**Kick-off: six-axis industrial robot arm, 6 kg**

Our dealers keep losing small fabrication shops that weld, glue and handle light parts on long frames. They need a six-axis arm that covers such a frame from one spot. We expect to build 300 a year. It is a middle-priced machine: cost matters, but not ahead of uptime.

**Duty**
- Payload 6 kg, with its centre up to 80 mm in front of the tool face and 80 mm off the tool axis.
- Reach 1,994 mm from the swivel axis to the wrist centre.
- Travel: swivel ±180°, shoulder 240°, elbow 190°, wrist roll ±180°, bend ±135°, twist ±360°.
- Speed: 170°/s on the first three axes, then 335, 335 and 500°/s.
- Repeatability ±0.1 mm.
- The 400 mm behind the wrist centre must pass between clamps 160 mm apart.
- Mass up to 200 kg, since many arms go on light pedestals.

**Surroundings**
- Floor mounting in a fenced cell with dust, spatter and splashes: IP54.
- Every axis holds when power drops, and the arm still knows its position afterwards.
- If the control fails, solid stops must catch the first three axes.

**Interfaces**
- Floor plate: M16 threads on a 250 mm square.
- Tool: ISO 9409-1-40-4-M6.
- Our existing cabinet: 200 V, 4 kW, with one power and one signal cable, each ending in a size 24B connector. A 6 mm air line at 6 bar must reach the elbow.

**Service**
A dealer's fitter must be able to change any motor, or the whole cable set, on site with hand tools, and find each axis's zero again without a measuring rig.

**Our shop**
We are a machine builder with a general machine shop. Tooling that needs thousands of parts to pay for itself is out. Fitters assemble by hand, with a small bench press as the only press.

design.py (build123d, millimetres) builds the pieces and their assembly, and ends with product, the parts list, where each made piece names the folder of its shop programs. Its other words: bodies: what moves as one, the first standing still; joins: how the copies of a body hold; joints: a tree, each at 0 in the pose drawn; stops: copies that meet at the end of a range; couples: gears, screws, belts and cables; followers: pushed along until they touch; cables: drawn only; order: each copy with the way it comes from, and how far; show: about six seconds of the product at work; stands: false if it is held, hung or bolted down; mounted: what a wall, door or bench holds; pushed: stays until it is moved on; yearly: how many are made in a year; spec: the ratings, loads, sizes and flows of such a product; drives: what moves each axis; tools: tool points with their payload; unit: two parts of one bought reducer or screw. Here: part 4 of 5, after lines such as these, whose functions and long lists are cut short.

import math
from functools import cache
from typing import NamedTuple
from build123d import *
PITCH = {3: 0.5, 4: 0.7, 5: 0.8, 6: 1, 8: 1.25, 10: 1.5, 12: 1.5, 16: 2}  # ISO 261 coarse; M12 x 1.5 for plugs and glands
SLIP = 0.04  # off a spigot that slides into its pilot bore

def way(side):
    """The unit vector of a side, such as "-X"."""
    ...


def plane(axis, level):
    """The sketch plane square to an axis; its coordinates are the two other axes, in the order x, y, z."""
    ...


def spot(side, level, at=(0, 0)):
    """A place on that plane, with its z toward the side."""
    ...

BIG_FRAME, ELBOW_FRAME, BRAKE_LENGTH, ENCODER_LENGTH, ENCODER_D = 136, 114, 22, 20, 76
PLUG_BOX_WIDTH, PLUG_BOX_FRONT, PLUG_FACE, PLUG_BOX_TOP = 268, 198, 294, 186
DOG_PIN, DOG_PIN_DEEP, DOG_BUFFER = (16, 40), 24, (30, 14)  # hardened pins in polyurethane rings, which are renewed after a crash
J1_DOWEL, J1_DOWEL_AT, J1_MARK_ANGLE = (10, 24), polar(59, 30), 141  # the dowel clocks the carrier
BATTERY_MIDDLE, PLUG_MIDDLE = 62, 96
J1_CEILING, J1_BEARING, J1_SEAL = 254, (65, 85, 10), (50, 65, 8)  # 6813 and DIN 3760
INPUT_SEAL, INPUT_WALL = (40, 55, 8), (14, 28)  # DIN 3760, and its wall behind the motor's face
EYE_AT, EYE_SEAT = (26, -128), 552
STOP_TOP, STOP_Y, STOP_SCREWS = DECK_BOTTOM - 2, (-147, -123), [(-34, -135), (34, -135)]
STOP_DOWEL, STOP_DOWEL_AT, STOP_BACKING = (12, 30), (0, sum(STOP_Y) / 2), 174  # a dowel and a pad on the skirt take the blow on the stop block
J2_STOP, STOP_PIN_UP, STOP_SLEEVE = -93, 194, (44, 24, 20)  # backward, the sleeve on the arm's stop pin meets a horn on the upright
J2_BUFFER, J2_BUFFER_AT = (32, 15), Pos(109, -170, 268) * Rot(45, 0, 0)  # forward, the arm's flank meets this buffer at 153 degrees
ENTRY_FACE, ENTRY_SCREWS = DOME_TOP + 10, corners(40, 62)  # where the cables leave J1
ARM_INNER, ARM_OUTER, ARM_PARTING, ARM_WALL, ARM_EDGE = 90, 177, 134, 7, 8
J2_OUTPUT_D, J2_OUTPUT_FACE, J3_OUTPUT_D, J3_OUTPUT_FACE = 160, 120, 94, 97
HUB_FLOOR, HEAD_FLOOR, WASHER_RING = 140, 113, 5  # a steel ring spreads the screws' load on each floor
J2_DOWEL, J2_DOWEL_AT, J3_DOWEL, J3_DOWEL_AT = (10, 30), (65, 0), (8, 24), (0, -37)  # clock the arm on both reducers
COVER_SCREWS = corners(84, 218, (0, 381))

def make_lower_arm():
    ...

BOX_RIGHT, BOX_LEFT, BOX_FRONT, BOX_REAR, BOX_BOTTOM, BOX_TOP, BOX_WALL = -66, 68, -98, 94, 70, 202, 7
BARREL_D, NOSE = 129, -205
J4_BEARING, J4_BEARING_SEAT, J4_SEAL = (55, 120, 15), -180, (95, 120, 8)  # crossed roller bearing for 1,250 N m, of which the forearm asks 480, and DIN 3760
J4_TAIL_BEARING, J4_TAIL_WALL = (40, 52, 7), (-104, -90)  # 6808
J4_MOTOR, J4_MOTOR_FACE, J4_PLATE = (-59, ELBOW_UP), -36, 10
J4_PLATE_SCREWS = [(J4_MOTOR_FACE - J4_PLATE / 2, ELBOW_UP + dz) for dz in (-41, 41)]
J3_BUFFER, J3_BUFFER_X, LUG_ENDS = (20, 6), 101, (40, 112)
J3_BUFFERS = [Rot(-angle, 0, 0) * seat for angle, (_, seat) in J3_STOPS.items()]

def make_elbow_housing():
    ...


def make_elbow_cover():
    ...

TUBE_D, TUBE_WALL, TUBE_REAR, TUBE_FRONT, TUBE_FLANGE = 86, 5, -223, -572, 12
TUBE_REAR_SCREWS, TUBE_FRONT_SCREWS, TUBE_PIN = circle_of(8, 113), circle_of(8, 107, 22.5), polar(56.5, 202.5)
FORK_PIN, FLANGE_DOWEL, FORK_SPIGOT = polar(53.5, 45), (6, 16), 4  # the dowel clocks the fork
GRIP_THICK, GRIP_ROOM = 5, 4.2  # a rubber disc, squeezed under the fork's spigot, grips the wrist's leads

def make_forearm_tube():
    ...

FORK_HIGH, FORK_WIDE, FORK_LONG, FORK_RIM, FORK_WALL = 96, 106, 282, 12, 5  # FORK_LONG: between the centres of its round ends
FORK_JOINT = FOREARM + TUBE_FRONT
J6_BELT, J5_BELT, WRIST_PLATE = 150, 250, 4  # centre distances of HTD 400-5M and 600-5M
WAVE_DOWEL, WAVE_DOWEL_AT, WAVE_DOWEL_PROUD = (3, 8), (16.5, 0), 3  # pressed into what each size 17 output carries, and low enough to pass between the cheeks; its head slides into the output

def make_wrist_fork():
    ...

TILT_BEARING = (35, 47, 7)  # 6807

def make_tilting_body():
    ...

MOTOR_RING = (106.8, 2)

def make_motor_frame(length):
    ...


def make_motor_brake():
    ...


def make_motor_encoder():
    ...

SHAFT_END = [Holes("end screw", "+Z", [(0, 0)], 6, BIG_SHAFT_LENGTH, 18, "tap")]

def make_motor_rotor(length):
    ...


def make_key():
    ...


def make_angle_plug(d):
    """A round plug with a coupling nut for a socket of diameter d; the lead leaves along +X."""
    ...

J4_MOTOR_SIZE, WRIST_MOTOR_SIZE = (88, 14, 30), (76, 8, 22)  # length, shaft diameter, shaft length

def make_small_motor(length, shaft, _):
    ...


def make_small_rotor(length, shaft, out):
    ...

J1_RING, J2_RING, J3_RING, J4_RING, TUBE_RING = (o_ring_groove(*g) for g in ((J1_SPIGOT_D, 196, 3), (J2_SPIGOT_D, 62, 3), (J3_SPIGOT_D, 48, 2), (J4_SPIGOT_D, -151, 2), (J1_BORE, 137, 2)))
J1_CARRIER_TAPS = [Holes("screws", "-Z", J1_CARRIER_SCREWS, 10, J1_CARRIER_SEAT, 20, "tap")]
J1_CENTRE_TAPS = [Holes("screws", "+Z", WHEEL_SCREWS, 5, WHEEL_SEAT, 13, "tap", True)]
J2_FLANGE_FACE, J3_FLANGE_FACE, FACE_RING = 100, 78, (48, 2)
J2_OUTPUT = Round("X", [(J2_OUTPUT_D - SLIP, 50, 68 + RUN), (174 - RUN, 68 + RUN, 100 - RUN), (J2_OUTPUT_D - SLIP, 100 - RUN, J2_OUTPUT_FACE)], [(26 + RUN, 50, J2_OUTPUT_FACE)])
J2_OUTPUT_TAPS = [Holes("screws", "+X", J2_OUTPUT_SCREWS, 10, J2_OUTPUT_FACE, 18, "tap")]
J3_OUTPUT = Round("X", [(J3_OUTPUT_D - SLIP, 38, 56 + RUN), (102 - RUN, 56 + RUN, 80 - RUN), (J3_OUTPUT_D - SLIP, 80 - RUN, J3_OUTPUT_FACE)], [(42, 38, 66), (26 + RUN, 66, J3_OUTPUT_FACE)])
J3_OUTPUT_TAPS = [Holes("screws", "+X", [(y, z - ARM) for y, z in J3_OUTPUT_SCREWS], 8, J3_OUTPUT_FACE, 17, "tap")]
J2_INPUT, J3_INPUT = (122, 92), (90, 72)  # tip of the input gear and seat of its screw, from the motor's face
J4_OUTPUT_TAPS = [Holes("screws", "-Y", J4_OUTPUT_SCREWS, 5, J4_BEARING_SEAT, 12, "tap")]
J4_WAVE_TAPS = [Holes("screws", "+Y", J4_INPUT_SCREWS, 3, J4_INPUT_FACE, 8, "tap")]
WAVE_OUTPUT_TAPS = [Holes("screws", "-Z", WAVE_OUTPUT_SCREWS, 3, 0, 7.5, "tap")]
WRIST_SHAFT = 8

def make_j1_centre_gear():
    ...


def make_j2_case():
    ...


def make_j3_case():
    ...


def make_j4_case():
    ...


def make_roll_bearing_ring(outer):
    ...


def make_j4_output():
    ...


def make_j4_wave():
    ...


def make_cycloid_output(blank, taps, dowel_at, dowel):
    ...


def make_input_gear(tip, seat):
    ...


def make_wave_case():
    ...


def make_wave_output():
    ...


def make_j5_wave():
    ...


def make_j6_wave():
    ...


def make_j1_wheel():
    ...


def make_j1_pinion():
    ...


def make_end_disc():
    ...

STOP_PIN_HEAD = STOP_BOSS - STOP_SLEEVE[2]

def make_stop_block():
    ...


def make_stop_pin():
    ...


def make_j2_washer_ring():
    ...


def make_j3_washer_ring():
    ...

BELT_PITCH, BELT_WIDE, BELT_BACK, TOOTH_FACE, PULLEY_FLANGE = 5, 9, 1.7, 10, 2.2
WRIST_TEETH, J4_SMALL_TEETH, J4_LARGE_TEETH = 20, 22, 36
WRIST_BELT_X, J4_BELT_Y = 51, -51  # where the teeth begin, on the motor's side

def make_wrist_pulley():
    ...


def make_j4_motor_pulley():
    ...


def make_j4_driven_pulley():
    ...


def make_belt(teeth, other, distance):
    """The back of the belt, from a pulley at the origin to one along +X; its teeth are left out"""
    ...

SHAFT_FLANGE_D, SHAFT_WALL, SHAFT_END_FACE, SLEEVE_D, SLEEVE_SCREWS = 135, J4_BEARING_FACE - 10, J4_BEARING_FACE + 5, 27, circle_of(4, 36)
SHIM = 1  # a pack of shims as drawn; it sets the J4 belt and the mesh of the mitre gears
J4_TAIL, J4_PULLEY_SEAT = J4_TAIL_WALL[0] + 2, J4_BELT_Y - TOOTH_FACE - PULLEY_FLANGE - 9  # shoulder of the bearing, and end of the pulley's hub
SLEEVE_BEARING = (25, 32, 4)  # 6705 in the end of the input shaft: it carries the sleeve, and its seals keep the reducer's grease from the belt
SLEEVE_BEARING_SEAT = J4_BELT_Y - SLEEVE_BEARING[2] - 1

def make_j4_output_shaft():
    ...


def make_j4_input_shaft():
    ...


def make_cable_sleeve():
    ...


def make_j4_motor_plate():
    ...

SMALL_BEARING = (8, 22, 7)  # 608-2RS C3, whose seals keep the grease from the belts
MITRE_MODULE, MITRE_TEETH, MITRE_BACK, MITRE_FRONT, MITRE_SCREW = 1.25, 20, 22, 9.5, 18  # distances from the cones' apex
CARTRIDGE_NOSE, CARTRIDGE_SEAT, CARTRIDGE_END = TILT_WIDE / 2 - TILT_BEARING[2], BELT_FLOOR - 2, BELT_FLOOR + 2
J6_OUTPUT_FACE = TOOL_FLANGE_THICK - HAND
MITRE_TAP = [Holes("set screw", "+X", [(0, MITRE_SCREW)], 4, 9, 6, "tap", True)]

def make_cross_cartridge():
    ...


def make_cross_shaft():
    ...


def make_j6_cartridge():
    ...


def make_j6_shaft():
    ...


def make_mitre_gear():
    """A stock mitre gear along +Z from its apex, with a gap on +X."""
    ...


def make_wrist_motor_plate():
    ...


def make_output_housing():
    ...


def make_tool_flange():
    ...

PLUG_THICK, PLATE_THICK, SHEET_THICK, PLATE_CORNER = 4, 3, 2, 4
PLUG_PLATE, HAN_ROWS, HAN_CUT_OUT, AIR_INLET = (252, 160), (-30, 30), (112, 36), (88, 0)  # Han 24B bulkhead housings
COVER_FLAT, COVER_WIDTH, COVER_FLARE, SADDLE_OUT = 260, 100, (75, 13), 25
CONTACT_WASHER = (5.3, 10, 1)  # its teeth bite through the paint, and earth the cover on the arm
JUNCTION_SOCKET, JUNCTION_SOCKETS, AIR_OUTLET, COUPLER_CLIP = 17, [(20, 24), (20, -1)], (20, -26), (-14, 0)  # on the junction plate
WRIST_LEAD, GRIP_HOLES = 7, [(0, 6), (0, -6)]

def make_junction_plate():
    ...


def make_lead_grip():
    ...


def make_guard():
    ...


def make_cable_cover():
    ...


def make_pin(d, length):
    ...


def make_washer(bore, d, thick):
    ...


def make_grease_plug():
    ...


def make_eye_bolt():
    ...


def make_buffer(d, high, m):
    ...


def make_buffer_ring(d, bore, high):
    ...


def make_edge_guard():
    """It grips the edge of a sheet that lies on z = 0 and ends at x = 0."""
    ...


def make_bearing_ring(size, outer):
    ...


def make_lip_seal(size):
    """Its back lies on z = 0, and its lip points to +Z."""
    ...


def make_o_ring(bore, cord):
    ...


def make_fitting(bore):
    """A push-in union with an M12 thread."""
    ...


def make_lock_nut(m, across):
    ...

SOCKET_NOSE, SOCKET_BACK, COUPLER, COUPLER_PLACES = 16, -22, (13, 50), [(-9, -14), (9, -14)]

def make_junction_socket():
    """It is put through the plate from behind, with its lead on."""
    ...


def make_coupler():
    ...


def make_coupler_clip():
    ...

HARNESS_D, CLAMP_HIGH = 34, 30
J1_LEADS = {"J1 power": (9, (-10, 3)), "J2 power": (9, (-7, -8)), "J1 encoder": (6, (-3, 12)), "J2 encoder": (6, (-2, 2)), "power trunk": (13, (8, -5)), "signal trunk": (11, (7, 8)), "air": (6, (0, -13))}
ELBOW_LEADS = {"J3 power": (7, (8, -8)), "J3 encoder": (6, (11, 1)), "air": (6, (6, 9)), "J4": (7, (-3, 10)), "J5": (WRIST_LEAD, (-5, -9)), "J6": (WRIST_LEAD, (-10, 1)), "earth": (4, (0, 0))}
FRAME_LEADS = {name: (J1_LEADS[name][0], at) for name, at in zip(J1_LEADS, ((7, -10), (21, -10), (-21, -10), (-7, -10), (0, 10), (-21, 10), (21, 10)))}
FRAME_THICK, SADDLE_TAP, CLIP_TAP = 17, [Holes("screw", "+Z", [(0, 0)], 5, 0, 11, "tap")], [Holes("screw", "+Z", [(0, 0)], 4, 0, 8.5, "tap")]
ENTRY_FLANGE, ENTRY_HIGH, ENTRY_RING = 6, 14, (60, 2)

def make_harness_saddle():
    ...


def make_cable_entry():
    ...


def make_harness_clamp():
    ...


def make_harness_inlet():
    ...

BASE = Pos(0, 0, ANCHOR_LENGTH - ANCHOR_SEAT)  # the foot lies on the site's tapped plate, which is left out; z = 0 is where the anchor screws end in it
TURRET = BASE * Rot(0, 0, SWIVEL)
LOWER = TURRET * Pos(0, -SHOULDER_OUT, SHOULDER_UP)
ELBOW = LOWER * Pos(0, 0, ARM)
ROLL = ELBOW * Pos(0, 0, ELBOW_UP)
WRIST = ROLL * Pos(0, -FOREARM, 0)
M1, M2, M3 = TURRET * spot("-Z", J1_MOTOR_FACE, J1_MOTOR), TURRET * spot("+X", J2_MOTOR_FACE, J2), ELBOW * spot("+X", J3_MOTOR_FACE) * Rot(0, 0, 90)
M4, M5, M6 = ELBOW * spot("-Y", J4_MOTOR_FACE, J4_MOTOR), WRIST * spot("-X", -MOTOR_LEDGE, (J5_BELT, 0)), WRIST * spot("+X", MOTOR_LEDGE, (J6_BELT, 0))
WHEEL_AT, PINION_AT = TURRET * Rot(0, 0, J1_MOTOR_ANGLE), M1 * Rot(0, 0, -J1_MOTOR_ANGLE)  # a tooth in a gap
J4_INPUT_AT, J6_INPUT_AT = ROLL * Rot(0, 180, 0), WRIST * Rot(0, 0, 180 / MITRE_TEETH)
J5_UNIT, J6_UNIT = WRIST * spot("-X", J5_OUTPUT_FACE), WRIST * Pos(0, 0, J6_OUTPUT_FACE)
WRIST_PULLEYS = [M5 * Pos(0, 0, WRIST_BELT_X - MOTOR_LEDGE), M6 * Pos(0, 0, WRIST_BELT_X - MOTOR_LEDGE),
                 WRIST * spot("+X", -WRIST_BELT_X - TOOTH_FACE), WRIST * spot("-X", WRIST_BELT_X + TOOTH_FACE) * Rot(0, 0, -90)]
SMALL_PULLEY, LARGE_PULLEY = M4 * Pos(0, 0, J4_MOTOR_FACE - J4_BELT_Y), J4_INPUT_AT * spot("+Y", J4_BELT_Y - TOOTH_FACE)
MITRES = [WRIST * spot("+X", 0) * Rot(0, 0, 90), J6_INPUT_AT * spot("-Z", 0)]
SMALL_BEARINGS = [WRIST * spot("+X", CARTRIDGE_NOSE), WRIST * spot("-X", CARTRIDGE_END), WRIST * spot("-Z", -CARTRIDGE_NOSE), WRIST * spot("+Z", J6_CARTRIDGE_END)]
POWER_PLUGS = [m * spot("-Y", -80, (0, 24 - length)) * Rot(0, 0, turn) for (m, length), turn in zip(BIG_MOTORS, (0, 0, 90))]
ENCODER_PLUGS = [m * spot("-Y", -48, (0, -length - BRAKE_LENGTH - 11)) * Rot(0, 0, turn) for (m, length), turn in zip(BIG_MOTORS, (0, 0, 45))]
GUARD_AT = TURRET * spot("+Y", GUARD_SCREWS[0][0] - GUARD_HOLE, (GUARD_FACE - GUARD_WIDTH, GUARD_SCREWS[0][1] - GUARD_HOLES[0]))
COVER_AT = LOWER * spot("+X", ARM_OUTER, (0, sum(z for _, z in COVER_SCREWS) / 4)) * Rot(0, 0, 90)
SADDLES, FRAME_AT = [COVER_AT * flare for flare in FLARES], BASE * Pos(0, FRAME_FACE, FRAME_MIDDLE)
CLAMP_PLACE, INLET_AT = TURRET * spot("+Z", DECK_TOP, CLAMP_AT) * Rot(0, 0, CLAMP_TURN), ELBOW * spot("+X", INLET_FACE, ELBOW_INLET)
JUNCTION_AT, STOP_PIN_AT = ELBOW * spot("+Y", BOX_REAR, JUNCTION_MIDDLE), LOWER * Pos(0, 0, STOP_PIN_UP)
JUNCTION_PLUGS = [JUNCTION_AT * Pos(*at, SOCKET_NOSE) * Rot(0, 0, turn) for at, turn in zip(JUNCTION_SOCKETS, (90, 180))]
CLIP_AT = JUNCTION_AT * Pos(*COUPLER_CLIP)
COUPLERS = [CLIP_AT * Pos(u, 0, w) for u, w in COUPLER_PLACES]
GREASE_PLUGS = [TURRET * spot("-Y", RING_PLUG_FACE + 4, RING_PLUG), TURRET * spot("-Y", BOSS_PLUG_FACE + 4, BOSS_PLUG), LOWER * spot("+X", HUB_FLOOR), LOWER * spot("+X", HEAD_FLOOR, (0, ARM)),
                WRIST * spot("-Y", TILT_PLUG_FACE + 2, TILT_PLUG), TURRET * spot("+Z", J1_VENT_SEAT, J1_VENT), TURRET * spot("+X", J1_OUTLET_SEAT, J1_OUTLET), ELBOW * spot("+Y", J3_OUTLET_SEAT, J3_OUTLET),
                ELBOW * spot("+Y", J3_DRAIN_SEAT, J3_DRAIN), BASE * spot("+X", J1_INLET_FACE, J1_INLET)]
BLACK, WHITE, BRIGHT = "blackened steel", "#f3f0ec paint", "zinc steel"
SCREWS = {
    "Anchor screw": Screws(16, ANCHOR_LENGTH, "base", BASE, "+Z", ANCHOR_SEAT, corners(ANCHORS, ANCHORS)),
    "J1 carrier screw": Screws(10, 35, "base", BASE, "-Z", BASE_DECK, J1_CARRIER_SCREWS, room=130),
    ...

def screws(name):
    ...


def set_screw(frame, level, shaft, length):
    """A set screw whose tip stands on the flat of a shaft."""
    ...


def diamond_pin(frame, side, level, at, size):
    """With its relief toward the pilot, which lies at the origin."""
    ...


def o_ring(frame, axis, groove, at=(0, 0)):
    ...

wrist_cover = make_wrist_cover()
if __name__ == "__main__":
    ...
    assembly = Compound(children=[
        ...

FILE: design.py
        WHEEL_AT * make_j1_centre_gear(),  # J1 reducer centre gear-1
        WHEEL_AT * make_j1_wheel(),  # J1 wheel-1
        BASE * Pos(0, 0, J1_CEILING) * make_bearing_ring(J1_BEARING, False),  # Wheel bearing inner ring-1
        BASE * Pos(0, 0, J1_CEILING) * make_bearing_ring(J1_BEARING, True),  # Wheel bearing outer ring-1
        BASE * spot("-Z", J1_CEILING + 12 + J1_SEAL[2]) * make_lip_seal(J1_SEAL),  # Cable tube seal-1
        PINION_AT * make_j1_pinion(),  # J1 pinion-1
        PINION_AT * make_end_disc(),  # End disc-1
        TURRET * make_stop_block(),  # Stop block-1
        TURRET * Pos(*STOP_DOWEL_AT, STOP_TOP - STOP_DOWEL[1] / 2) * make_pin(*STOP_DOWEL),  # Stop dowel-1
        TURRET * J2_BUFFER_AT * make_buffer(*J2_BUFFER, 8),  # J2 buffer-1
        GUARD_AT * make_guard(),  # Guard-1
        CLAMP_PLACE * make_harness_clamp(),  # Harness clamp-1
        TURRET * Pos(0, 0, ENTRY_FACE) * make_cable_entry(),  # Cable entry-1
        TURRET * Pos(0, 0, ENTRY_FACE + 0.3 * ENTRY_RING[1]) * make_o_ring(*ENTRY_RING),  # Entry O-ring-1
        TURRET * spot("+Z", EYE_SEAT, EYE_AT) * make_eye_bolt(),  # Eye bolt-1
        *[m * make_motor_frame(BIG_FRAME) for m in (M1, M2)],  # Main motor stator
        *[m * make_motor_rotor(BIG_FRAME) for m in (PINION_AT, M2)],  # Main motor rotor
        *[m * Pos(0, 0, -BIG_FRAME) * make_motor_brake() for m in (M1, M2)],  # Main motor brake
        *[m * Pos(0, 0, -BIG_FRAME - BRAKE_LENGTH) * make_motor_encoder() for m in (M1, M2)],  # Main motor encoder
        M3 * make_motor_frame(ELBOW_FRAME),  # J3 motor stator-1
        M3 * make_motor_rotor(ELBOW_FRAME),  # J3 motor rotor-1
        M3 * Pos(0, 0, -ELBOW_FRAME) * make_motor_brake(),  # J3 motor brake-1
        M3 * Pos(0, 0, -ELBOW_FRAME - BRAKE_LENGTH) * make_motor_encoder(),  # J3 motor encoder-1
        *[m * make_key() for m in (PINION_AT, M2, M3)],  # Key
        *[o_ring(m, "Z", (MOTOR_RING[0], 1.3, 4)) for m in (M1, M2, M3)],  # Motor O-ring
        *[at * make_angle_plug(28) for at in POWER_PLUGS],  # Power plug
        *[at * make_angle_plug(14) for at in ENCODER_PLUGS],  # Encoder plug
        *[m * Pos(0, 0, INPUT_WALL[0]) * make_lip_seal(INPUT_SEAL) for m in (M2, M3)],  # Input seal
        *[m * Pos(0, 0, seat) * make_washer(6.2, 10, 1) for m, (_, seat) in ((M2, J2_INPUT), (M3, J3_INPUT))],  # Sealing washer
        LOWER * make_j2_case(),  # J2 reducer case-1
        LOWER * make_cycloid_output(J2_OUTPUT, J2_OUTPUT_TAPS, J2_DOWEL_AT, J2_DOWEL),  # J2 reducer output-1
        M2 * make_input_gear(*J2_INPUT),  # J2 reducer input gear-1
        o_ring(LOWER, "X", J2_RING),  # J2 O-ring-1
        *[f * spot("+X", x - 0.3 * FACE_RING[1]) * make_o_ring(*FACE_RING) for f, x in ((LOWER, J2_OUTPUT_FACE), (ELBOW, J3_OUTPUT_FACE))],  # Output O-ring
        LOWER * make_lower_arm(),  # Lower arm-1
        diamond_pin(LOWER, "+X", J2_OUTPUT_FACE - J2_DOWEL[1] / 2, J2_DOWEL_AT, J2_DOWEL),  # J2 dowel-1
        diamond_pin(ELBOW, "+X", J3_OUTPUT_FACE - J3_DOWEL[1] / 2, J3_DOWEL_AT, J3_DOWEL),  # J3 dowel-1
        LOWER * spot("+X", HUB_FLOOR) * make_j2_washer_ring(),  # J2 washer ring-1
        ELBOW * spot("+X", HEAD_FLOOR) * make_j3_washer_ring(),  # J3 washer ring-1
        STOP_PIN_AT * make_stop_pin(),  # Stop pin-1
        STOP_PIN_AT * spot("+X", STOP_PIN_HEAD) * make_buffer_ring(*STOP_SLEEVE),  # Buffer-1
        COVER_AT * make_cable_cover(),  # Cable cover-1
        *[at * make_harness_saddle() for at in SADDLES],  # Harness saddle
        *[at * Pos(COVER_FLARE[0] - SADDLE_OUT, 0, 0) * make_edge_guard() for at in SADDLES],  # Edge guard
        *[LOWER * spot("+X", ARM_OUTER + SHEET_THICK, at) * make_washer(*CONTACT_WASHER) for at in COVER_SCREWS],  # Contact washer
        *[at * make_grease_plug() for at in GREASE_PLUGS],  # Grease plug
        ELBOW * make_elbow_housing(),  # Elbow housing-1
        ELBOW * make_elbow_cover(),  # Elbow cover-1
        INLET_AT * make_harness_inlet(),  # Harness inlet-1
        *[ELBOW * at * make_buffer(*J3_BUFFER, 6) for at in J3_BUFFERS],  # J3 buffer
        JUNCTION_AT * make_junction_plate(),  # Junction plate-1
        *[JUNCTION_AT * Pos(*at) * make_junction_socket() for at in JUNCTION_SOCKETS],  # Junction socket
        *[JUNCTION_AT * Pos(*at, PLATE_THICK + 3.5) * make_lock_nut(JUNCTION_SOCKET, 20) for at in JUNCTION_SOCKETS],  # Socket nut
        *[at * make_angle_plug(JUNCTION_SOCKET) for at in JUNCTION_PLUGS],  # Junction plug
        CLIP_AT * make_coupler_clip(),  # Coupler clip-1
        *[at * make_coupler() for at in COUPLERS],  # Coupler
        JUNCTION_AT * Pos(*AIR_OUTLET, PLATE_THICK) * make_fitting(6.2),  # Air union-2
        ELBOW * make_j3_case(),  # J3 reducer case-1
        ELBOW * make_cycloid_output(J3_OUTPUT, J3_OUTPUT_TAPS, J3_DOWEL_AT, J3_DOWEL),  # J3 reducer output-1
        M3 * make_input_gear(*J3_INPUT),  # J3 reducer input gear-1
        o_ring(ELBOW, "X", J3_RING),  # J3 O-ring-1
        ROLL * make_j4_case(),  # J4 reducer case-1
        ROLL * make_j4_output(),  # J4 reducer output-1
        J4_INPUT_AT * make_j4_wave(),  # J4 reducer wave generator-1
        o_ring(ROLL, "Y", J4_RING),  # J4 O-ring-1
        J4_INPUT_AT * make_j4_input_shaft(),  # J4 input shaft-1
        ROLL * spot("+Y", J4_TAIL) * make_bearing_ring(J4_TAIL_BEARING, False),  # Input bearing inner ring-1
        ROLL * spot("+Y", J4_TAIL) * make_bearing_ring(J4_TAIL_BEARING, True),  # Input bearing outer ring-1
        LARGE_PULLEY * make_j4_driven_pulley(),  # J4 driven pulley-1
        SMALL_PULLEY * make_j4_motor_pulley(),  # J4 motor pulley-1
        SMALL_PULLEY * make_belt(J4_SMALL_TEETH, J4_LARGE_TEETH, -J4_MOTOR[0]),  # J4 belt-1
        ROLL * make_j4_motor_plate(),  # J4 motor plate-1
        *[ELBOW * spot("-X", BOX_RIGHT, at) * make_washer(4.1, 8, SHIM) for at in J4_PLATE_SCREWS],  # Belt shim
        M4 * make_small_motor(*J4_MOTOR_SIZE),  # J4 motor stator-1
        M4 * make_small_rotor(*J4_MOTOR_SIZE),  # J4 motor rotor-1
        ROLL * make_roll_bearing_ring(False),  # Roll bearing inner ring-1
        ROLL * make_roll_bearing_ring(True),  # Roll bearing outer ring-1
        ROLL * spot("+Y", NOSE) * make_lip_seal(J4_SEAL),  # Roll seal-1
        ROLL * make_j4_output_shaft(),  # J4 output shaft-1
        ROLL * make_cable_sleeve(),  # Cable sleeve-1
        ROLL * spot("+Y", SLEEVE_BEARING_SEAT) * make_bearing_ring(SLEEVE_BEARING, False),  # Sleeve bearing inner ring-1
        ROLL * spot("+Y", SLEEVE_BEARING_SEAT) * make_bearing_ring(SLEEVE_BEARING, True),  # Sleeve bearing outer ring-1
        *[diamond_pin(ROLL, "-Y", y, at, FLANGE_DOWEL) for y, at in ((TUBE_REAR + 9, TUBE_PIN), (TUBE_FRONT + FLANGE_DOWEL[1] / 2, FORK_PIN))],  # Tube dowel

        ROLL * spot("-Y", TUBE_FRONT + FORK_SPIGOT + GRIP_ROOM) * make_lead_grip(),  # Lead grip-1
        ROLL * make_forearm_tube(),  # Forearm tube-1
        WRIST * make_wrist_fork(),  # Wrist fork-1
        *[WRIST * Rot(0, turn, 0) * Pos(FORK_WIDE / 2, 0, 0) * wrist_cover for turn in (180, 0)],  # Wrist cover
        *[m * make_small_motor(*WRIST_MOTOR_SIZE) for m in (M5, M6)],  # Wrist motor stator
        *[m * make_small_rotor(*WRIST_MOTOR_SIZE) for m in (M5, M6)],  # Wrist motor rotor
        *[m * make_wrist_motor_plate() for m in (M5, M6)],  # Wrist motor plate
        *[at * make_wrist_pulley() for at in WRIST_PULLEYS],  # Wrist pulley
        WRIST * spot("-X", -WRIST_BELT_X) * make_belt(WRIST_TEETH, WRIST_TEETH, J5_BELT),  # J5 belt-1
        WRIST * spot("+X", WRIST_BELT_X) * make_belt(WRIST_TEETH, WRIST_TEETH, J6_BELT),  # J6 belt-1
        *[set_screw(at, TOOTH_FACE / 2, WRIST_SHAFT, 8) for at in WRIST_PULLEYS],  # Pulley set screw
        set_screw(SMALL_PULLEY, TOOTH_FACE / 2, J4_MOTOR_SIZE[1], 8),  # Pulley set screw-5
        *[set_screw(at, MITRE_SCREW, WRIST_SHAFT, 5) for at in MITRES],  # Hub set screw
        set_screw(LARGE_PULLEY, -PULLEY_FLANGE - 4.5, J4_TAIL_BEARING[0], 5),  # Hub set screw-3
        J5_UNIT * make_wave_case(),  # J5 reducer case-1
        J5_UNIT * make_wave_output(),  # J5 reducer output-1
        J5_UNIT * make_j5_wave(),  # J5 reducer wave generator-1
        WRIST * make_tilting_body(),  # Tilting body-1
        WRIST * spot("+X", CARTRIDGE_NOSE) * make_bearing_ring(TILT_BEARING, False),  # Tilt bearing inner ring-1
        WRIST * spot("+X", CARTRIDGE_NOSE) * make_bearing_ring(TILT_BEARING, True),  # Tilt bearing outer ring-1
        WRIST * make_cross_cartridge(),  # Cross cartridge-1
        WRIST * make_cross_shaft(),  # Cross shaft-1
        WRIST * make_j6_cartridge(),  # J6 cartridge-1
        J6_INPUT_AT * make_j6_shaft(),  # J6 shaft-1
        *[at * make_bearing_ring(SMALL_BEARING, False) for at in SMALL_BEARINGS],  # Shaft bearing inner ring
        *[at * make_bearing_ring(SMALL_BEARING, True) for at in SMALL_BEARINGS],  # Shaft bearing outer ring
        *[at * make_mitre_gear() for at in MITRES],  # Mitre gear
        *[at * Pos(0, 0, MITRE_BACK) * make_washer(8.1, 12, SHIM) for at in MITRES],  # Gear shim
        WRIST * spot("+X", CARTRIDGE_END) * make_washer(8.1, 11, WRIST_BELT_X - CARTRIDGE_END),  # Pulley spacer-1
        *[diamond_pin(at, "+Z", WAVE_DOWEL_PROUD - WAVE_DOWEL[1], WAVE_DOWEL_AT, WAVE_DOWEL) for at in (J5_UNIT, J6_UNIT)],  # Wrist dowel
        WRIST * make_output_housing(),  # Output housing-1
        J6_UNIT * make_wave_case(),  # J6 reducer case-1
        J6_UNIT * make_wave_output(),  # J6 reducer output-1
        J6_INPUT_AT * Pos(0, 0, J6_OUTPUT_FACE) * make_j6_wave(),  # J6 reducer wave generator-1
        WRIST * make_tool_flange(),  # Tool flange-1
        *screws("Anchor screw"),  # Anchor screw
        *screws("J1 carrier screw"),  # J1 carrier screw
        *screws("Cable tube screw"),  # Cable tube screw
        *screws("Bush screw"),  # Bush screw
        *screws("Frame screw"),  # Frame screw
        *screws("Earth screw"),  # Earth screw
        *screws("Bottom plate screw"),  # Bottom plate screw
        *screws("Battery plate screw"),  # Battery plate screw
        *screws("Connector plate screw"),  # Connector plate screw
        *screws("Socket screw"),  # Socket screw
        *screws("Board screw"),  # Board screw
        *screws("J1 case screw"),  # J1 case screw
        *screws("Wheel screw"),  # Wheel screw
        *screws("Stop block screw"),  # Stop block screw
        *screws("Pinion screw"),  # Pinion screw
        *screws("J1 motor screw"),  # J1 motor screw
        *screws("Guard screw"),  # Guard screw
        *screws("Cable entry screw"),  # Cable entry screw
        *screws("Clamp screw"),  # Clamp screw
        *screws("J2 case screw"),  # J2 case screw
        *screws("J2 motor screw"),  # J2 motor screw
        *screws("J2 input screw"),  # J2 input screw
        *screws("J2 output screw"),  # J2 output screw
        *screws("J3 output screw"),  # J3 output screw
        *screws("Stop pin screw"),  # Stop pin screw
        *screws("Arm earth screw"),  # Arm earth screw
        *screws("Cable cover screw"),  # Cable cover screw
        *screws("Lower saddle screw"),  # Lower saddle screw
        *screws("Upper saddle screw"),  # Upper saddle screw
        *screws("J3 case screw"),  # J3 case screw
        *screws("J3 motor screw"),  # J3 motor screw
        *screws("J3 input screw"),  # J3 input screw
        *screws("J4 case screw"),  # J4 case screw
        *screws("J4 input screw"),  # J4 input screw
        *screws("J4 output screw"),  # J4 output screw
        *screws("Sleeve screw"),  # Sleeve screw
        *screws("J4 motor screw"),  # J4 motor screw
        *screws("J4 plate screw"),  # J4 plate screw
        *screws("Elbow cover screw"),  # Elbow cover screw
        *screws("Elbow earth screw"),  # Elbow earth screw
        *screws("Inlet screw"),  # Inlet screw
        *screws("Junction plate screw"),  # Junction plate screw
        *screws("Clip screw"),  # Clip screw
        *screws("Tube screw"),  # Tube screw
        *screws("Fork screw"),  # Fork screw
        *screws("J5 case screw"),  # J5 case screw
        *screws("J5 output screw"),  # J5 output screw
        *screws("Cross cartridge screw"),  # Cross cartridge screw
        *screws("J5 motor screw"),  # J5 motor screw
        *screws("J6 motor screw"),  # J6 motor screw
        *screws("J5 plate screw"),  # J5 plate screw
        *screws("J6 plate screw"),  # J6 plate screw
        *screws("Right cover screw"),  # Right cover screw
        *screws("Left cover screw"),  # Left cover screw
        *screws("J6 cartridge screw"),  # J6 cartridge screw
        *screws("J6 case screw"),  # J6 case screw
        *screws("Housing screw"),  # Housing screw
        *screws("J6 input screw"),  # J6 input screw
        *screws("Tool flange screw"),  # Tool flange screw
    ])


# ---------------------------------------------------------------- the product
LEAD, AIR = "black rubber", "blue plastic"


def point(frame, *at):
    return [round(v, 3) for v in (frame * Pos(*at or (0, 0, 0))).position]


def toward(frame, direction):
    direction = way(direction) if isinstance(direction, str) else Vector(direction).normalized()
    return [round(v, 6) for v in (frame * Pos(direction)).position - frame.position]


def copies(name, *numbers):
    return [f"{name}-{k}" for k in numbers or range(1, len(SCREWS[name].places) + 1)]


def one(*names):
    return [name if name.rpartition("-")[2].isdigit() else name + "-1" for name in names]


def made(material, finish, *names):
    return {name: {"folder": name.lower().replace(" ", "_"), "material": material, "finish": finish} for name in names}


def threads(features):
    return [{"male": False, "d": f.d, "pitch": PITCH[f.d], "from": point(spot(f.side, f.top, at)), "to": point(spot(f.side, f.top, at), 0, 0, -f.depth)} for f in features for at in f.places]


def thread(male, d, pitch, start, end):
    return [{"male": male, "d": d, "pitch": pitch, "from": list(start), "to": list(end)}]


def unit(bought, finish, parts, material="steel"):
    """parts: each piece's grams, or its grams and its threads."""
    return {name: {"bought": bought, "material": material, "finish": finish, "grams": p if isinstance(p, (int, float)) else p[0], **({} if isinstance(p, (int, float)) else {"threads": p[1]})} for name, p in parts.items()}


def big_motor(name, bought, length, stator, rotor):
    return unit(bought, "#101114 paint", {f"{name} stator": (stator, thread(True, 28, 1.5, (0, -80, 24 - length), (0, -70, 24 - length))), f"{name} brake": 1300,
                                          f"{name} encoder": (200, thread(True, 14, 1, (0, -48, -11), (0, -39, -11)))}) | unit(bought, "steel", {f"{name} rotor": (rotor, threads(SHAFT_END))})


def bearing(name, bought, grams):
    return unit(bought, "steel", {f"{name} inner ring": 0.4 * grams, f"{name} outer ring": 0.6 * grams})


def rubber(bought, material="rubber NBR", finish="black rubber"):
    return {"bought": bought, "material": material, "finish": finish}


def buffer(size, m, finish):
    return rubber("polyurethane buffer {} x {}, 90 Shore A, with M{} stud".format(*size, m), "rubber PU", finish) | {"threads": thread(True, m, PITCH[m], (0, 0, 0), (0, 0, -1.5 * m))}


def rings(name, number=1):
    return copies(f"{name} inner ring", number) + copies(f"{name} outer ring", number)


def motor(name, number=1):
    return [f"{name} {part}-{number}" for part in ("stator", "brake", "encoder")]


def hinge(name, on, moves, frame, axis, limits=None):
    return {"name": name, "type": "hinge", "on": on, "moves": moves, "at": point(frame), "axis": toward(frame, axis), **({"range": limits} if limits else {})}


def put(names, frame=None, side=None, travel=0):
    names = [names] if isinstance(names, str) else names
    return {"put": [n if n[0] == "@" else one(n)[0] for n in names], **({"from": toward(frame, side), "travel": travel} if side else {})}


def screw_in(name):
    s = SCREWS[name]
    return put(copies(name), s.frame, s.side, s.length + s.room + 4)


def screw_in_from_side(name):
    """For screws that something overhangs: each is brought in from the side, then driven."""
    s = SCREWS[name]
    moves = lambda at: (way(s.side) * (s.length + 4), plane(s.side, 0).from_local_coords(at).normalized() * 120)
    return [{"put": [copy], "path": [[round(v * move.length, 3) for v in toward(s.frame, move)] for move in moves(at)]} for copy, at in zip(copies(name), s.places)]


def group(name, *steps):
    return {"group": name, "steps": list(steps)}


def stretch(name):
    return {"put": one(name), "in_place": "opened"}


def wind(name):
    return {"put": one(name), "in_place": "wound"}


def cable(d, finish, *stretches):
    """stretches: a body, its frame, and points there, each with its direction."""
    return {"d": d, "finish": finish, "through": [[body, point(frame, *at), toward(frame, heading)] for body, frame, *points in stretches for at, heading in points]}


def into_plug(body, frame, d):
    return (body, frame, ((1.2 * d, 0, 7 + d / 2), "-X"))


def at_socket(pin, row):
    return ("base", BASE, ((pin, PLUG_FACE - 10, PLUG_MIDDLE + 0.6 * HAN_ROWS[row]), (0, -1, -1.3 * row)))


def service_loop(place):
    """A lead's way round the drum of the base; it keeps its place in the bundle, which it has in the tube."""
    across, last, points = Vector(*place), way("+Z"), []
    for at, heading in SERVICE_LOOP[::-1]:
        heading = Vector(heading).normalized()
        across, last = across - (last + heading) * (across.dot(heading) / (1 + last.dot(heading))), heading
        points.append((tuple(Vector(at) + across), tuple(heading)))
    return points[::-1]


def through_j1(lead, start, finish=LEAD):
    """Through the frame, round the service loop and up the lined tube. Only the frame and the cable entry grip it: it twists over the 0.8 m between them, by 225 degrees a metre."""
    (d, (x, y)), (u, v) = J1_LEADS[lead], FRAME_LEADS[lead][1]
    return (d, finish, start, ("base", FRAME_AT, ((u, FRAME_THICK + 1, v), "-Y"), ((u, -2, v), "-Y")), ("base", BASE, *service_loop((x, y))),
            ("turret", TURRET, ((x, y, ENTRY_FACE - 2), "+Z"), ((x, y, ENTRY_FACE + ENTRY_HIGH), "+Z")))


def into_conduit(across, up):
    return ("turret", CLAMP_PLACE, ((across, CONDUIT_START, CLAMP_HIGH + up), "-Y"))


def from_inlet(lead, finish=LEAD):
    d, at = ELBOW_LEADS[lead]
    return (d, finish, ("elbow", INLET_AT, ((*at, 7), "-Z"), ((*at, -14), "-Z")))


def to_junction(lead, socket):
    return cable(*from_inlet(lead), ("elbow", JUNCTION_AT, ((*JUNCTION_SOCKETS[socket], SOCKET_BACK), "+Z")))


def to_coupler(lead, k):
    end = COUPLER[1] / 2
    return cable(*from_inlet(lead), ("elbow", COUPLERS[k], ((0, -end - LEAD_BEND, -LEAD_BEND), "+Z"), ((0, -end, 0), "+Y")))


def through_j4(k, up):
    """From its coupler through the hollow J4 reducer; it twists over the 0.7 m to the rubber grip at the tube's front."""
    end = COUPLER[1] / 2
    return (WRIST_LEAD, LEAD, ("elbow", COUPLERS[k], ((0, end, 0), "+Y"), ((0, end + LEAD_BEND, -LEAD_BEND), "-Z")), ("elbow", ROLL, ((0, J4_BELT_Y + 8, up), "-Y"), ((0, SHAFT_WALL - 6, up), "-Y")),
            ("forearm", WRIST, ((0, FORK_JOINT + 12, up), "-Y"), ((0, FORK_JOINT - 60, up), "-Y")))


def from_junction(k):
    body, frame, (at, _) = into_plug("elbow", JUNCTION_PLUGS[k], JUNCTION_SOCKET)
    return (body, frame, (at, "+X"))


def into_socket(body, frame, length):
    return (body, frame, ((9, 26, 10 - length), "-X"))


def big_motor_steps(name, number, index, frame):
    return [put(motor(name, number) + copies(f"{name} rotor", number)), put(f"Key-{index}", frame, "+X", 10), stretch(f"Motor O-ring-{index}")]


def plug_steps(index):
    return [put(f"Power plug-{index}", POWER_PLUGS[index - 1], "+Z", 14), put(f"Encoder plug-{index}", ENCODER_PLUGS[index - 1], "+Z", 14)]


def wrist_motor_steps(number, frame, joint):
    return [group(f"{joint} motor", put([f"Wrist motor stator-{number}", f"Wrist motor rotor-{number}"]), put(f"Wrist motor plate-{number}", frame, "+Z", 30), screw_in(f"{joint} motor screw"),
                  put(f"Wrist pulley-{number}", frame, "+Z", 20), put(f"Pulley set screw-{number}", frame, "+X", 20)), put(f"@{joint} motor", frame, "+Z", 110), screw_in(f"{joint} plate screw")]


J1_RATIO, J2_RATIO, J3_RATIO, J4_RATIO, J5_RATIO, J6_RATIO = 32.54, 101, 81, 50, 80, 50
M12 = thread(True, 12, 1.5, (0, 0, 0), (0, 0, -8))
PIECES = {
    **made("cast iron", WHITE, "Base"),
    **made("ductile iron", WHITE, "Turret"),
    **made("aluminium A356", WHITE, "Lower arm", "Elbow housing", "Elbow cover", "Forearm tube", "Wrist fork", "Wrist cover", "Tilting body"),  # the links in temper T6
    **made("steel C45", BLACK, "Stop block", "Stop dog", "Stop pin", "J2 washer ring", "J3 washer ring", "Output housing", "Tool flange", "Cable tube", "End disc", "Cross cartridge", "J6 cartridge"),
    **made("steel C45", WHITE, "J4 output shaft"),
    **made("alloy steel 42CrMo4", "steel", "J4 input shaft", "Cross shaft", "J6 shaft"),
    **made("case-hardening steel 16MnCr5", "steel", "J1 wheel", "J1 pinion"),
    **made("aluminium 6061-T6", "aluminium", "J4 driven pulley", "J4 motor pulley", "Wrist pulley", "J4 motor plate"),
    **made("acetal (POM)", "white plastic", "Cable sleeve", "Tube bush"),
    **made("foam", "black rubber", "Battery gasket"),  # closed-cell EPDM, sticky on one side
    **made("rubber", "black rubber", "Lead grip"),
    **made("mild steel S235", WHITE, "Junction plate"),
    **made("mild steel S235", "#141416 paint", "Battery plate", "Connector plate", "Cable cover", "Bottom plate"),
    **made("mild steel S235", BRIGHT, "Guard", "Wrist motor plate"),
    **made("FR4", "green", "Battery board"),
    **big_motor("Main motor", "AC servo motor 130 mm, 200 V, 2 kW, 9.55 N m rated at 2000 rpm, 3000 rpm at most, with shaft seal, thermal protector, 24 V brake of 13.7 N m and 17-bit absolute encoder", BIG_FRAME, 5000, 1700),
    **big_motor("J3 motor", "AC servo motor 130 mm, 200 V, 1 kW, 4.77 N m rated at 2000 rpm, 3000 rpm at most, with shaft seal, thermal protector, 24 V brake of 8.5 N m and 17-bit absolute encoder", ELBOW_FRAME, 3600, 1200),
    **unit("AC servo motor 60 mm, 200 V, 200 W, 0.64 N m rated at 3000 rpm, 5000 rpm at most, with thermal protector, 24 V brake and 17-bit absolute encoder", "#101114 paint", {"J4 motor stator": 950, "J4 motor rotor": 250}),
    **unit("flat AC servo motor 60 mm, 200 V, 100 W, 0.32 N m rated at 3000 rpm, 5000 rpm at most, with thermal protector, 24 V brake and 17-bit absolute encoder", "#101114 paint", {"Wrist motor stator": 650, "Wrist motor rotor": 150}),
    **unit("hollow cycloidal reducer RV-50C, 32.54 to 1, 490 N m", BLACK, {"J1 reducer case": 5600, "J1 reducer carrier": (8000, threads(J1_CARRIER_TAPS)), "J1 reducer centre gear": (1000, threads(J1_CENTRE_TAPS))}),
    **unit(J2_UNIT := "cycloidal reducer RV-80E, 101 to 1, 784 N m", WHITE, {"J2 reducer case": 4600}),
    **unit(J2_UNIT, BLACK, {"J2 reducer output": (7900, threads(J2_OUTPUT_TAPS)), "J2 reducer input gear": 600}),
    **unit("cycloidal reducer RV-25N, 81 to 1, 245 N m", BLACK, {"J3 reducer case": 1400, "J3 reducer output": (2400, threads(J3_OUTPUT_TAPS)), "J3 reducer input gear": 500}),
    **unit("hollow strain wave reducer in a flanged case, without output bearing, size 25, 50 to 1, 39 N m", "steel", {"J4 reducer case": 950, "J4 reducer output": (400, threads(J4_OUTPUT_TAPS)), "J4 reducer wave generator": (500, threads(J4_WAVE_TAPS))}),
    **unit("sealed flat strain wave reducer with cross roller bearing and input shaft, size 17, 80 to 1, 15 N m", "steel", {"J5 reducer case": 210, "J5 reducer output": (190, threads(WAVE_OUTPUT_TAPS)), "J5 reducer wave generator": 60}),
    **unit("sealed flat strain wave reducer with cross roller bearing, size 17, 50 to 1, 11 N m", "steel", {"J6 reducer case": 210, "J6 reducer output": (190, threads(WAVE_OUTPUT_TAPS)), "J6 reducer wave generator": 50}),
    **unit("hardened stock mitre gear, module 1.25, 20 teeth, bore 8", "steel", {"Mitre gear": (24, threads(MITRE_TAP))}),
    **bearing("Wheel bearing", "ball bearing 6813 C3, 65 x 85 x 10", 128),
    **bearing("Roll bearing", "crossed roller bearing with mounting holes, size RU85, 55 x 120 x 15, sealed, C0 29.5 kN", 1000),
    **bearing("Input bearing", "ball bearing 6808-2RS C3, 40 x 52 x 7", 33),
    **bearing("Sleeve bearing", "ball bearing 6705-2RS C3, 25 x 32 x 4", 7),
    **bearing("Tilt bearing", "ball bearing 6807-2RS C3, 35 x 47 x 7", 29),
    **bearing("Shaft bearing", "ball bearing 608-2RS C3, 8 x 22 x 7", 12),
    **{name: rubber("radial shaft seal DIN 3760 {} x {} x {}".format(*size)) for name, size in (("Cable tube seal", J1_SEAL), ("Input seal", INPUT_SEAL), ("Roll seal", J4_SEAL))},
    **{f"{name} O-ring": rubber(f"ORING {bore:g}x{cord}") for name, (bore, *_), cord in (("J1", J1_RING, 3), ("J2", J2_RING, 3), ("J3", J3_RING, 2), ("J4", J4_RING, 2), ("Cable tube", TUBE_RING, 2),
                                                                                          ("Motor", MOTOR_RING, 2), ("Output", FACE_RING, 2), ("Entry", ENTRY_RING, 2))},
    **{f"{joint} belt": rubber(f"toothed belt HTD {length}-5M-9", "rubber CR") for joint, length in (("J4", 265), ("J5", 600), ("J6", 400))},
    "Buffer": rubber("polyurethane buffer ring {} x {} x {}, 90 Shore A".format(*STOP_SLEEVE), "rubber PU", "white plastic"),
    "Dog buffer": rubber(f"polyurethane buffer ring {DOG_BUFFER[0]} x {DOG_PIN[0]} x {DOG_BUFFER[1]}, 90 Shore A", "rubber PU"),
    "J2 buffer": buffer(J2_BUFFER, 8, "black rubber"),
    "J3 buffer": buffer(J3_BUFFER, 6, "white plastic"),
    "Edge guard": rubber(f"self-gripping edge protector with steel core, for {SHEET_THICK} mm sheet, {COVER_WIDTH} long", "rubber EPDM"),
    **unit("parallel key DIN 6885 A 6 x 6 x 32", "steel", {"Key": 9}),
    **unit("screw plug DIN 908 M12 x 1.5 with captive sealing ring", WHITE, {"Grease plug": (12, thread(True, 12, 1.5, (0, 0, 0), (0, 0, -10)))}),
    **unit("eye bolt DIN 580 M8", WHITE, {"Eye bolt": (60, thread(True, 8, 1.25, (0, 0, 0), (0, 0, -13)))}),
    **unit("shoulder screw ISO 7379 10 x 14, M8", BLACK, {"Dog pivot": (24, thread(True, 8, 1.25, (0, 0, 0), (0, 0, -13)))}),
    **unit("keyed angle plug M28, 6 poles, 32 A, for motor and brake", "#101114 paint", {"Power plug": (110, thread(False, 28, 1.5, (0, 0, 0), (0, 0, -8)))}, "zinc"),
    **unit("keyed angle plug M14, 10 poles, for the encoder", "#101114 paint", {"Encoder plug": (25, thread(False, 14, 1, (0, 0, 0), (0, 0, -8)))}, "zinc"),
    **unit("heavy-duty bulkhead connector Han 24B, 46 poles, 500 V 16 A, coded", "grey paint", {"Base socket": 330}, "aluminium"),
    **unit("push-in bulkhead air union M12 x 1.5 with O-ring, for 6 mm tube at both ends", "nickel", {"Air union": (25, M12)}, "brass"),
    **unit("lock nut DIN 46319 M12 x 1.5", "nickel", {"Lock nut": (3, thread(False, 12, 1.5, (0, 0, 0), (0, 0, -3.5)))}, "brass"),
    **unit(f"coded panel socket M{JUNCTION_SOCKET} with O-ring, 9 poles, 630 V 14 A, for mounting from behind", "nickel", {"Junction socket": (30, thread(True, JUNCTION_SOCKET, 1, (0, 0, 0), (0, 0, SOCKET_NOSE)))}, "zinc"),
    **unit(f"panel nut M{JUNCTION_SOCKET} x 1", "nickel", {"Socket nut": (4, thread(False, JUNCTION_SOCKET, 1, (0, 0, 0), (0, 0, -3.5)))}, "brass"),
    **unit(f"coded angle plug M{JUNCTION_SOCKET}, 9 poles, 630 V 14 A", "#101114 paint", {"Junction plug": (45, thread(False, JUNCTION_SOCKET, 1, (0, 0, 0), (0, 0, -8)))}, "zinc"),
    **unit("keyed in-line hybrid connector, 13 mm, 250 V 4 A, for motor, brake and encoder", "black plastic", {"Coupler": 18}, "PA6"),
    **unit("twin clip for 13 mm connectors, with M4 insert", "black plastic", {"Coupler clip": (8, threads(CLIP_TAP))}, "PA6"),
    **unit("saddle clamp for 34 mm conduit", "black plastic", {"Harness clamp": 30}, "PA6"),
    **unit("split cable entry plate with strain relief grommets for seven cables, IP65", "black plastic", {"Cable entry": 45}, "PA6"),
    **unit("split cable entry frame, size 24B, 147 x 58 x 17, with strain relief grommets", "black plastic", {"Cable frame": 130}, "PA6"),
    **unit("conduit holder with lid for 34 mm conduit, with M5 insert", "black plastic", {"Harness saddle": (14, threads(SADDLE_TAP))}, "PA6"),
    **unit("toothed ring terminal M5 for 4 mm2", "tin", {"Earth terminal": 2}, "copper"),
    **unit("bonded sealing washer 6.2 x 10 x 1", BRIGHT, {"Sealing washer": 0.4}),
    **unit("peelable shim 4 x 8 x 1", "steel", {"Belt shim": 0.3}),
    **unit("peelable shim 8 x 12 x 1", "steel", {"Gear shim": 0.5}),
    **unit(f"spacer ring 8 x 11 x {WRIST_BELT_X - CARTRIDGE_END}", "steel", {"Pulley spacer": 1.4}),
    **unit("contact washer NF E 25-511 M5", BRIGHT, {"Contact washer": 0.4}),
    **unit("hardened dowel pin ISO 8734 {} x {}".format(*DOG_PIN), "steel", {"Dog pin": 63}),
    "Spacer": {"bought": "ISO7089 M5"},
    **unit("split flanged conduit gland for 34 mm conduit, with a split strain relief insert for seven leads", "black plastic", {"Harness inlet": 35}, "PA6"),
    "Standoff": {"bought": "STANDOFF M3x10"},
    "Stop dowel": {"bought": "ISO2338 {}x{}".format(*STOP_DOWEL)},
    **{f"{name} dowel": {"bought": f"hardened and ground diamond dowel pin {d} x {length}, shank p6, head {d - SLIP:g}", "material": "steel", "finish": "steel"}
       for name, (d, length) in (("J1", J1_DOWEL), ("J2", J2_DOWEL), ("J3", J3_DOWEL), ("Tube", FLANGE_DOWEL), ("Wrist", WAVE_DOWEL))},
    "Pulley set screw": {"bought": "ISO4026 M4x8"},
    "Hub set screw": {"bought": "ISO4026 M4x5"},
    **{name: {"bought": f"ISO4762 M{s.m}x{s.length}", "finish": s.finish} for name, s in SCREWS.items()},
}
BODIES = {
    "base": one("Base"),
    "dog": one("Stop dog"),
    "turret": one("Turret", "J1 reducer case", "J1 O-ring", "Wheel bearing outer ring", "Cable tube seal", "Stop block", "Stop dowel", "J2 buffer", "Guard", "Harness clamp", "Cable entry", "Entry O-ring", "Eye bolt",
                  "Input seal", "J2 reducer case", "J2 O-ring")
    + motor("Main motor", 1) + motor("Main motor", 2) + [c for name in ("Motor O-ring", "Power plug", "Encoder plug", "Grease plug") for c in copies(name, 1, 2)] + copies("Grease plug", 6, 7),
    "j1 wheel": one("J1 wheel", "J1 reducer centre gear", "Wheel bearing inner ring"),
    "j1 rotor": one("Main motor rotor-1", "Key-1", "J1 pinion", "End disc"),
    "j2 rotor": one("Main motor rotor-2", "Key-2", "J2 reducer input gear", "Sealing washer-1"),
    "arm": one("Lower arm", "J2 reducer output", "J3 reducer output", "Output O-ring-1", "Output O-ring-2", "Buffer", "Cable cover", "Harness saddle-1", "Harness saddle-2", "Grease plug-3", "Grease plug-4",
               "Stop pin", "J2 dowel", "J3 dowel", "J2 washer ring", "J3 washer ring", "Earth terminal-3", "Edge guard-1", "Edge guard-2") + copies("Contact washer", 1, 2, 3, 4),
    "elbow": one("Elbow housing", "Elbow cover", "Harness inlet", "Junction plate", "Coupler clip", "Air union-2", "Lock nut-2", "J3 reducer case", "J3 O-ring", "Input seal-2", "Motor O-ring-3", "Power plug-3", "Encoder plug-3", "J4 reducer case", "J4 O-ring",
                 "Input bearing outer ring", "Roll bearing outer ring", "Roll seal", "J4 motor plate", "J4 motor stator", "J4 belt", "Belt shim-1", "Belt shim-2", "Grease plug-8", "Grease plug-9", "Earth terminal-2")
    + motor("J3 motor") + [c for name in ("J3 buffer", "Junction socket", "Socket nut", "Junction plug", "Coupler") for c in copies(name, 1, 2)],
    "j3 rotor": one("J3 motor rotor", "Key-3", "J3 reducer input gear", "Sealing washer-2"),
    "j4 input": one("J4 input shaft", "J4 reducer wave generator", "Input bearing inner ring", "Sleeve bearing outer ring", "J4 driven pulley", "Hub set screw-3"),
    "j4 rotor": one("J4 motor rotor", "J4 motor pulley", "Pulley set screw-5"),
    "forearm": one("Forearm tube", "J4 output shaft", "J4 reducer output", "Roll bearing inner ring", "Cable sleeve", "Sleeve bearing inner ring", "Lead grip", "Wrist fork", "J5 belt", "J6 belt", "J5 reducer case", "Cross cartridge", "Tilt bearing inner ring")
    + [c for name in ("Tube dowel", "Wrist cover", "Wrist motor stator", "Wrist motor plate", "Shaft bearing outer ring") for c in copies(name, 1, 2)],
    "j5 input": one("J5 reducer wave generator", "Wrist pulley-3", "Pulley set screw-3"),
    "j5 rotor": one("Wrist motor rotor-1", "Wrist pulley-1", "Pulley set screw-1"),
    "hand": one("Tilting body", "J5 reducer output", "Tilt bearing outer ring", "J6 cartridge", "Output housing", "J6 reducer case", "Grease plug-5", "Wrist dowel-1") + copies("Shaft bearing outer ring", 3, 4),
    "j6 input": one("J6 shaft", "Mitre gear-2", "Gear shim-2", "Hub set screw-2", "J6 reducer wave generator") + copies("Shaft bearing inner ring", 3, 4),
    "j6 cross": one("Cross shaft", "Mitre gear-1", "Gear shim-1", "Hub set screw-1", "Pulley spacer", "Wrist pulley-4", "Pulley set screw-4") + copies("Shaft bearing inner ring", 1, 2),
    "j6 rotor": one("Wrist motor rotor-2", "Wrist pulley-2", "Pulley set screw-2"),
    "flange": one("Tool flange", "J6 reducer output", "Wrist dowel-2"),
}
# One ring of each ball bearing is pressed on beforehand; the other slides into place and floats, so no press and no error of length goes through the balls
PRESSED = [("Wheel bearing inner ring", "J1 wheel"), ("Input bearing inner ring", "J4 input shaft"), ("Sleeve bearing outer ring", "J4 input shaft"), ("Tilt bearing outer ring", "Tilting body"),
           *[(f"Shaft bearing inner ring-{k}", "Cross shaft" if k < 3 else "J6 shaft") for k in (1, 2, 3, 4)],
           ("Cable tube seal", "Turret"), ("Input seal-1", "Turret"), ("Input seal-2", "Elbow housing"), ("Roll seal", "Elbow housing"),
           ("J1 dowel", "Base"), ("Stop dowel", "Turret"), ("J2 dowel", "J2 reducer output"), ("J3 dowel", "J3 reducer output"), ("Tube dowel-1", "J4 output shaft"), ("Tube dowel-2", "Forearm tube"),
           ("Wrist dowel-1", "Tilting body"), ("Wrist dowel-2", "Tool flange"),
           *[pair for k in (1, 2) for pair in ((f"Dog pin-{k}", "Base"), (f"Dog buffer-{k}", f"Dog pin-{k}"))], *[(c, "Battery plate") for c in copies("Standoff", 1, 2, 3, 4)]]
CLIPPED = [pair for k in (1, 2) for pair in ((f"Edge guard-{k}", "Cable cover"), (f"Coupler-{k}", "Coupler clip"))]
BEDDED = [("Wrist cover-1", "Wrist fork"), ("Wrist cover-2", "Wrist fork"), ("Elbow cover", "Elbow housing"), ("Junction plate", "Elbow housing"), ("Connector plate", "Base"), ("Bottom plate", "Base"), ("J1 reducer carrier", "Base")]
ORDER = [
    put("Base"), put([*copies("Dog pin", 1, 2), "J1 dowel"], BASE, "+Z", 50), put(copies("Dog buffer", 1, 2), BASE, "+Z", 45), put("Stop dog", BASE, "+Z", 45), put("Dog pivot", BASE, "+Z", 55),
    put("Grease plug-10", BASE, "+X", 50),
    group("turret", put("Turret"), put("Cable tube seal", TURRET, "-Z", 120), put("Stop dowel", TURRET, "-Z", 80), put("J2 buffer", TURRET * J2_BUFFER_AT, "+Z", 20),
          group("J1 reducer", put(["J1 reducer case", "J1 reducer carrier", "J1 reducer centre gear"]), stretch("J1 O-ring"), put("J1 wheel", TURRET, "+Z", 20), screw_in("Wheel screw"),
                put(rings("Wheel bearing"), TURRET, "+Z", 20)),
          put("@J1 reducer", TURRET, "-Z", 110), screw_in("J1 case screw"), put("Stop block", TURRET, "-Z", 80), screw_in("Stop block screw"),
          put("Guard", TURRET, "-X", 200), screw_in("Guard screw"), put("Harness clamp", TURRET, "+Z", 30), screw_in("Clamp screw"), put("Eye bolt", TURRET, "+Z", 30),
          put("Grease plug-6", TURRET, "+Z", 20), put("Grease plug-7", TURRET, "+X", 20)),
    put("@turret", BASE, "+Z", 60), screw_in("J1 carrier screw"),
    group("cable tube", put("Cable tube"), stretch("Cable tube O-ring"), put("Tube bush", BASE, "-Z", 170), screw_in("Bush screw")), put("@cable tube", BASE, "-Z", 290), screw_in("Cable tube screw"),
    put("Cable frame", BASE, "+Y", 90), screw_in("Frame screw"), put("Earth terminal", BASE, "+Y", 90), screw_in("Earth screw"),
    group("cable entry", put("Cable entry"), put("Entry O-ring", TURRET, "-Z", 10)), {"put": ["@cable entry"], "path": [[0, 0, 1], [180 * v for v in toward(TURRET, "+Y")]]}, screw_in("Cable entry screw"),
    group("J1 motor", *big_motor_steps("Main motor", 1, 1, PINION_AT), put("J1 pinion", M1, "+Z", 60), put("End disc", M1, "+Z", 10), screw_in("Pinion screw")),
    put("@J1 motor", M1, "-Z", 110), screw_in("J1 motor screw"), *plug_steps(1),
    put("Input seal-1", M2, "-Z", 40),
    group("J2 reducer", put(["J2 reducer case", "J2 reducer output", "J2 reducer input gear"]), stretch("J2 O-ring"), put(["Output O-ring-1", "J2 dowel"], LOWER, "+X", 20)),
    put("@J2 reducer", LOWER, "+X", 110), screw_in("J2 case screw"),
    group("J2 motor", *big_motor_steps("Main motor", 2, 2, M2)), put("@J2 motor", M2, "-Z", 80), screw_in("J2 motor screw"), put("Sealing washer-1", M2, "+Z", 65), screw_in("J2 input screw"), *plug_steps(2),
    put("Lower arm", LOWER, "+X", 70), put("J2 washer ring", LOWER, "+X", 45), screw_in("J2 output screw"), put(copies("Grease plug", 1, 2), TURRET, "-Y", 55), put("Grease plug-3", LOWER, "+X", 55),
    group("stop pin", put("Stop pin"), put("Buffer", LOWER, "+X", 35)), put("@stop pin", LOWER, "-X", 20), screw_in("Stop pin screw"), put("Earth terminal-3", LOWER, "+X", 80), screw_in("Arm earth screw"),

    group("elbow", put("Elbow housing"), put("Input seal-2", M3, "-Z", 95), *[put(f"J3 buffer-{k + 1}", ELBOW * at, "+Z", 15) for k, at in enumerate(J3_BUFFERS)],
          group("J3 reducer", put(["J3 reducer case", "J3 reducer output", "J3 reducer input gear"]), stretch("J3 O-ring"), put(["Output O-ring-2", "J3 dowel"], ELBOW, "+X", 20)),
          put("@J3 reducer", ELBOW, "+X", 110), screw_in("J3 case screw"),
          group("J3 motor", *big_motor_steps("J3 motor", 1, 3, M3)), put("@J3 motor", M3, "-Z", 130), screw_in("J3 motor screw"), put("Sealing washer-2", M3, "+Z", 45), screw_in("J3 input screw"), *plug_steps(3),
          group("J4 reducer", put(["J4 reducer case", "J4 reducer output", "J4 reducer wave generator"]), stretch("J4 O-ring"),
                group("J4 input", put("J4 input shaft"), put(rings("Sleeve bearing"), ROLL, "+Y", 10)), put("@J4 input", ROLL, "+Y", 10), screw_in("J4 input screw"),
                put(rings("Input bearing"), ROLL, "+Y", 60)),
          put("@J4 reducer", ROLL, "-Y", 165), put(rings("Roll bearing"), ROLL, "-Y", 35), screw_in("J4 case screw"), put("Roll seal", ROLL, "-Y", 20),
          put("J4 output shaft", ROLL, "-Y", 35), screw_in("J4 output screw"),
          {"put": one("J4 driven pulley"), "path": [[22 * v for v in toward(ROLL, "+Y")], [110 * v for v in toward(ROLL, "-X")]]}, put("Hub set screw-3", ROLL, "-X", 60),
          put("Cable sleeve", ROLL, "-Y", 190), screw_in("Sleeve screw"), put(copies("Belt shim", 1, 2), ROLL, "-X", 10),
          group("J4 motor", put(["J4 motor stator", "J4 motor rotor"]), put("J4 motor plate", M4, "+Z", 40), screw_in("J4 motor screw"), put("J4 motor pulley", M4, "+Z", 25), put("Pulley set screw-5", M4, "+X", 25)),
          put("@J4 motor", ROLL, "-X", 60), screw_in("J4 plate screw"), wind("J4 belt"),
          put("Earth terminal-2", ELBOW, "-X", 10), screw_in("Elbow earth screw"), put("Harness inlet", ELBOW, "+X", 20), screw_in("Inlet screw"), put(copies("Grease plug", 8, 9), ELBOW, "+Y", 30),
          group("junction", put("Junction plate"), put(copies("Junction socket", 1, 2), JUNCTION_AT, "-Z", 25), put([*copies("Socket nut", 1, 2), "Air union-2"], JUNCTION_AT, "+Z", 25), put("Lock nut-2", JUNCTION_AT, "-Z", 30),
                put("Coupler clip", JUNCTION_AT, "-Z", 30), screw_in("Clip screw"), put(copies("Coupler", 1, 2), JUNCTION_AT, "+Y", 80)),
          put("@junction", JUNCTION_AT, "+Z", 40), screw_in("Junction plate screw"), put(copies("Junction plug", 1, 2), JUNCTION_AT, "+Z", 14)),
    put("@elbow", ELBOW, "-X", 50), put("J3 washer ring", LOWER, "+X", 45), screw_in("J3 output screw"), put("Grease plug-4", LOWER, "+X", 50),
    put("Tube dowel", ROLL, "-Y", 20), put("Forearm tube", ROLL, "-Y", 20), *screw_in_from_side("Tube screw"), put(["Tube dowel-2", "Lead grip"], ROLL, "-Y", 20),
    group("wrist", put("Wrist fork"), group("tilting body", put("Tilting body"), put("Wrist dowel-1", WRIST, "-X", 15)), put("@tilting body", WRIST, "-Y", 110),
          put(["J5 reducer case", "J5 reducer output", "J5 reducer wave generator"], WRIST, "-X", 40), screw_in("J5 case screw"), screw_in("J5 output screw"), put(rings("Tilt bearing"), WRIST, "+X", 40),
          group("cross shaft", put("Cross shaft"), put(rings("Shaft bearing", 2), WRIST, "+X", 30), put("Cross cartridge", WRIST, "-X", 45), put(rings("Shaft bearing", 1), WRIST, "-X", 25),
                put("Gear shim-1", WRIST, "-X", 20), put("Mitre gear-1", WRIST, "-X", 20), put("Hub set screw-1", WRIST, "+Z", 35)),
          put("@cross shaft", WRIST, "+X", 55), screw_in("Cross cartridge screw"),
          group("J6 shaft", put("J6 shaft"), put(rings("Shaft bearing", 4), WRIST, "-Z", 40), put("J6 cartridge", WRIST, "+Z", 50), put(rings("Shaft bearing", 3), WRIST, "+Z", 25),
                put("Gear shim-2", WRIST, "+Z", 20), put("Mitre gear-2", WRIST, "+Z", 20), put("Hub set screw-2", J6_INPUT_AT, "+X", 25)),
          put("@J6 shaft", WRIST, "-Z", 60), screw_in("J6 cartridge screw"),
          group("output unit", put("Output housing"), put(["J6 reducer case", "J6 reducer output", "J6 reducer wave generator"], WRIST, "+Z", 40), screw_in("J6 case screw")),
          put("@output unit", WRIST, "-Z", 30), screw_in("Housing screw"), screw_in("J6 input screw"),
          group("tool flange", put("Tool flange"), put("Wrist dowel-2", WRIST, "+Z", 15)), put("@tool flange", WRIST, "-Z", 15), screw_in("Tool flange screw"), put("Grease plug-5", WRIST, "-Y", 20),
          put("Wrist pulley-3", WRIST, "-X", 20), put("Pulley set screw-3", WRIST_PULLEYS[2], "+X", 25), put("Pulley spacer", WRIST, "+X", 20), put("Wrist pulley-4", WRIST, "+X", 20), put("Pulley set screw-4", WRIST, "+Z", 50),
          *wrist_motor_steps(1, M5, "J5"), *wrist_motor_steps(2, M6, "J6"), wind("J5 belt"), wind("J6 belt")),
    put("@wrist", ROLL, "-Y", 20), *screw_in_from_side("Fork screw"),
    put("Wrist cover-1", WRIST, "-X", 20), screw_in("Right cover screw"), put("Wrist cover-2", WRIST, "+X", 20), screw_in("Left cover screw"),
    put("Elbow cover", ELBOW, "-X", 40), screw_in("Elbow cover screw"),
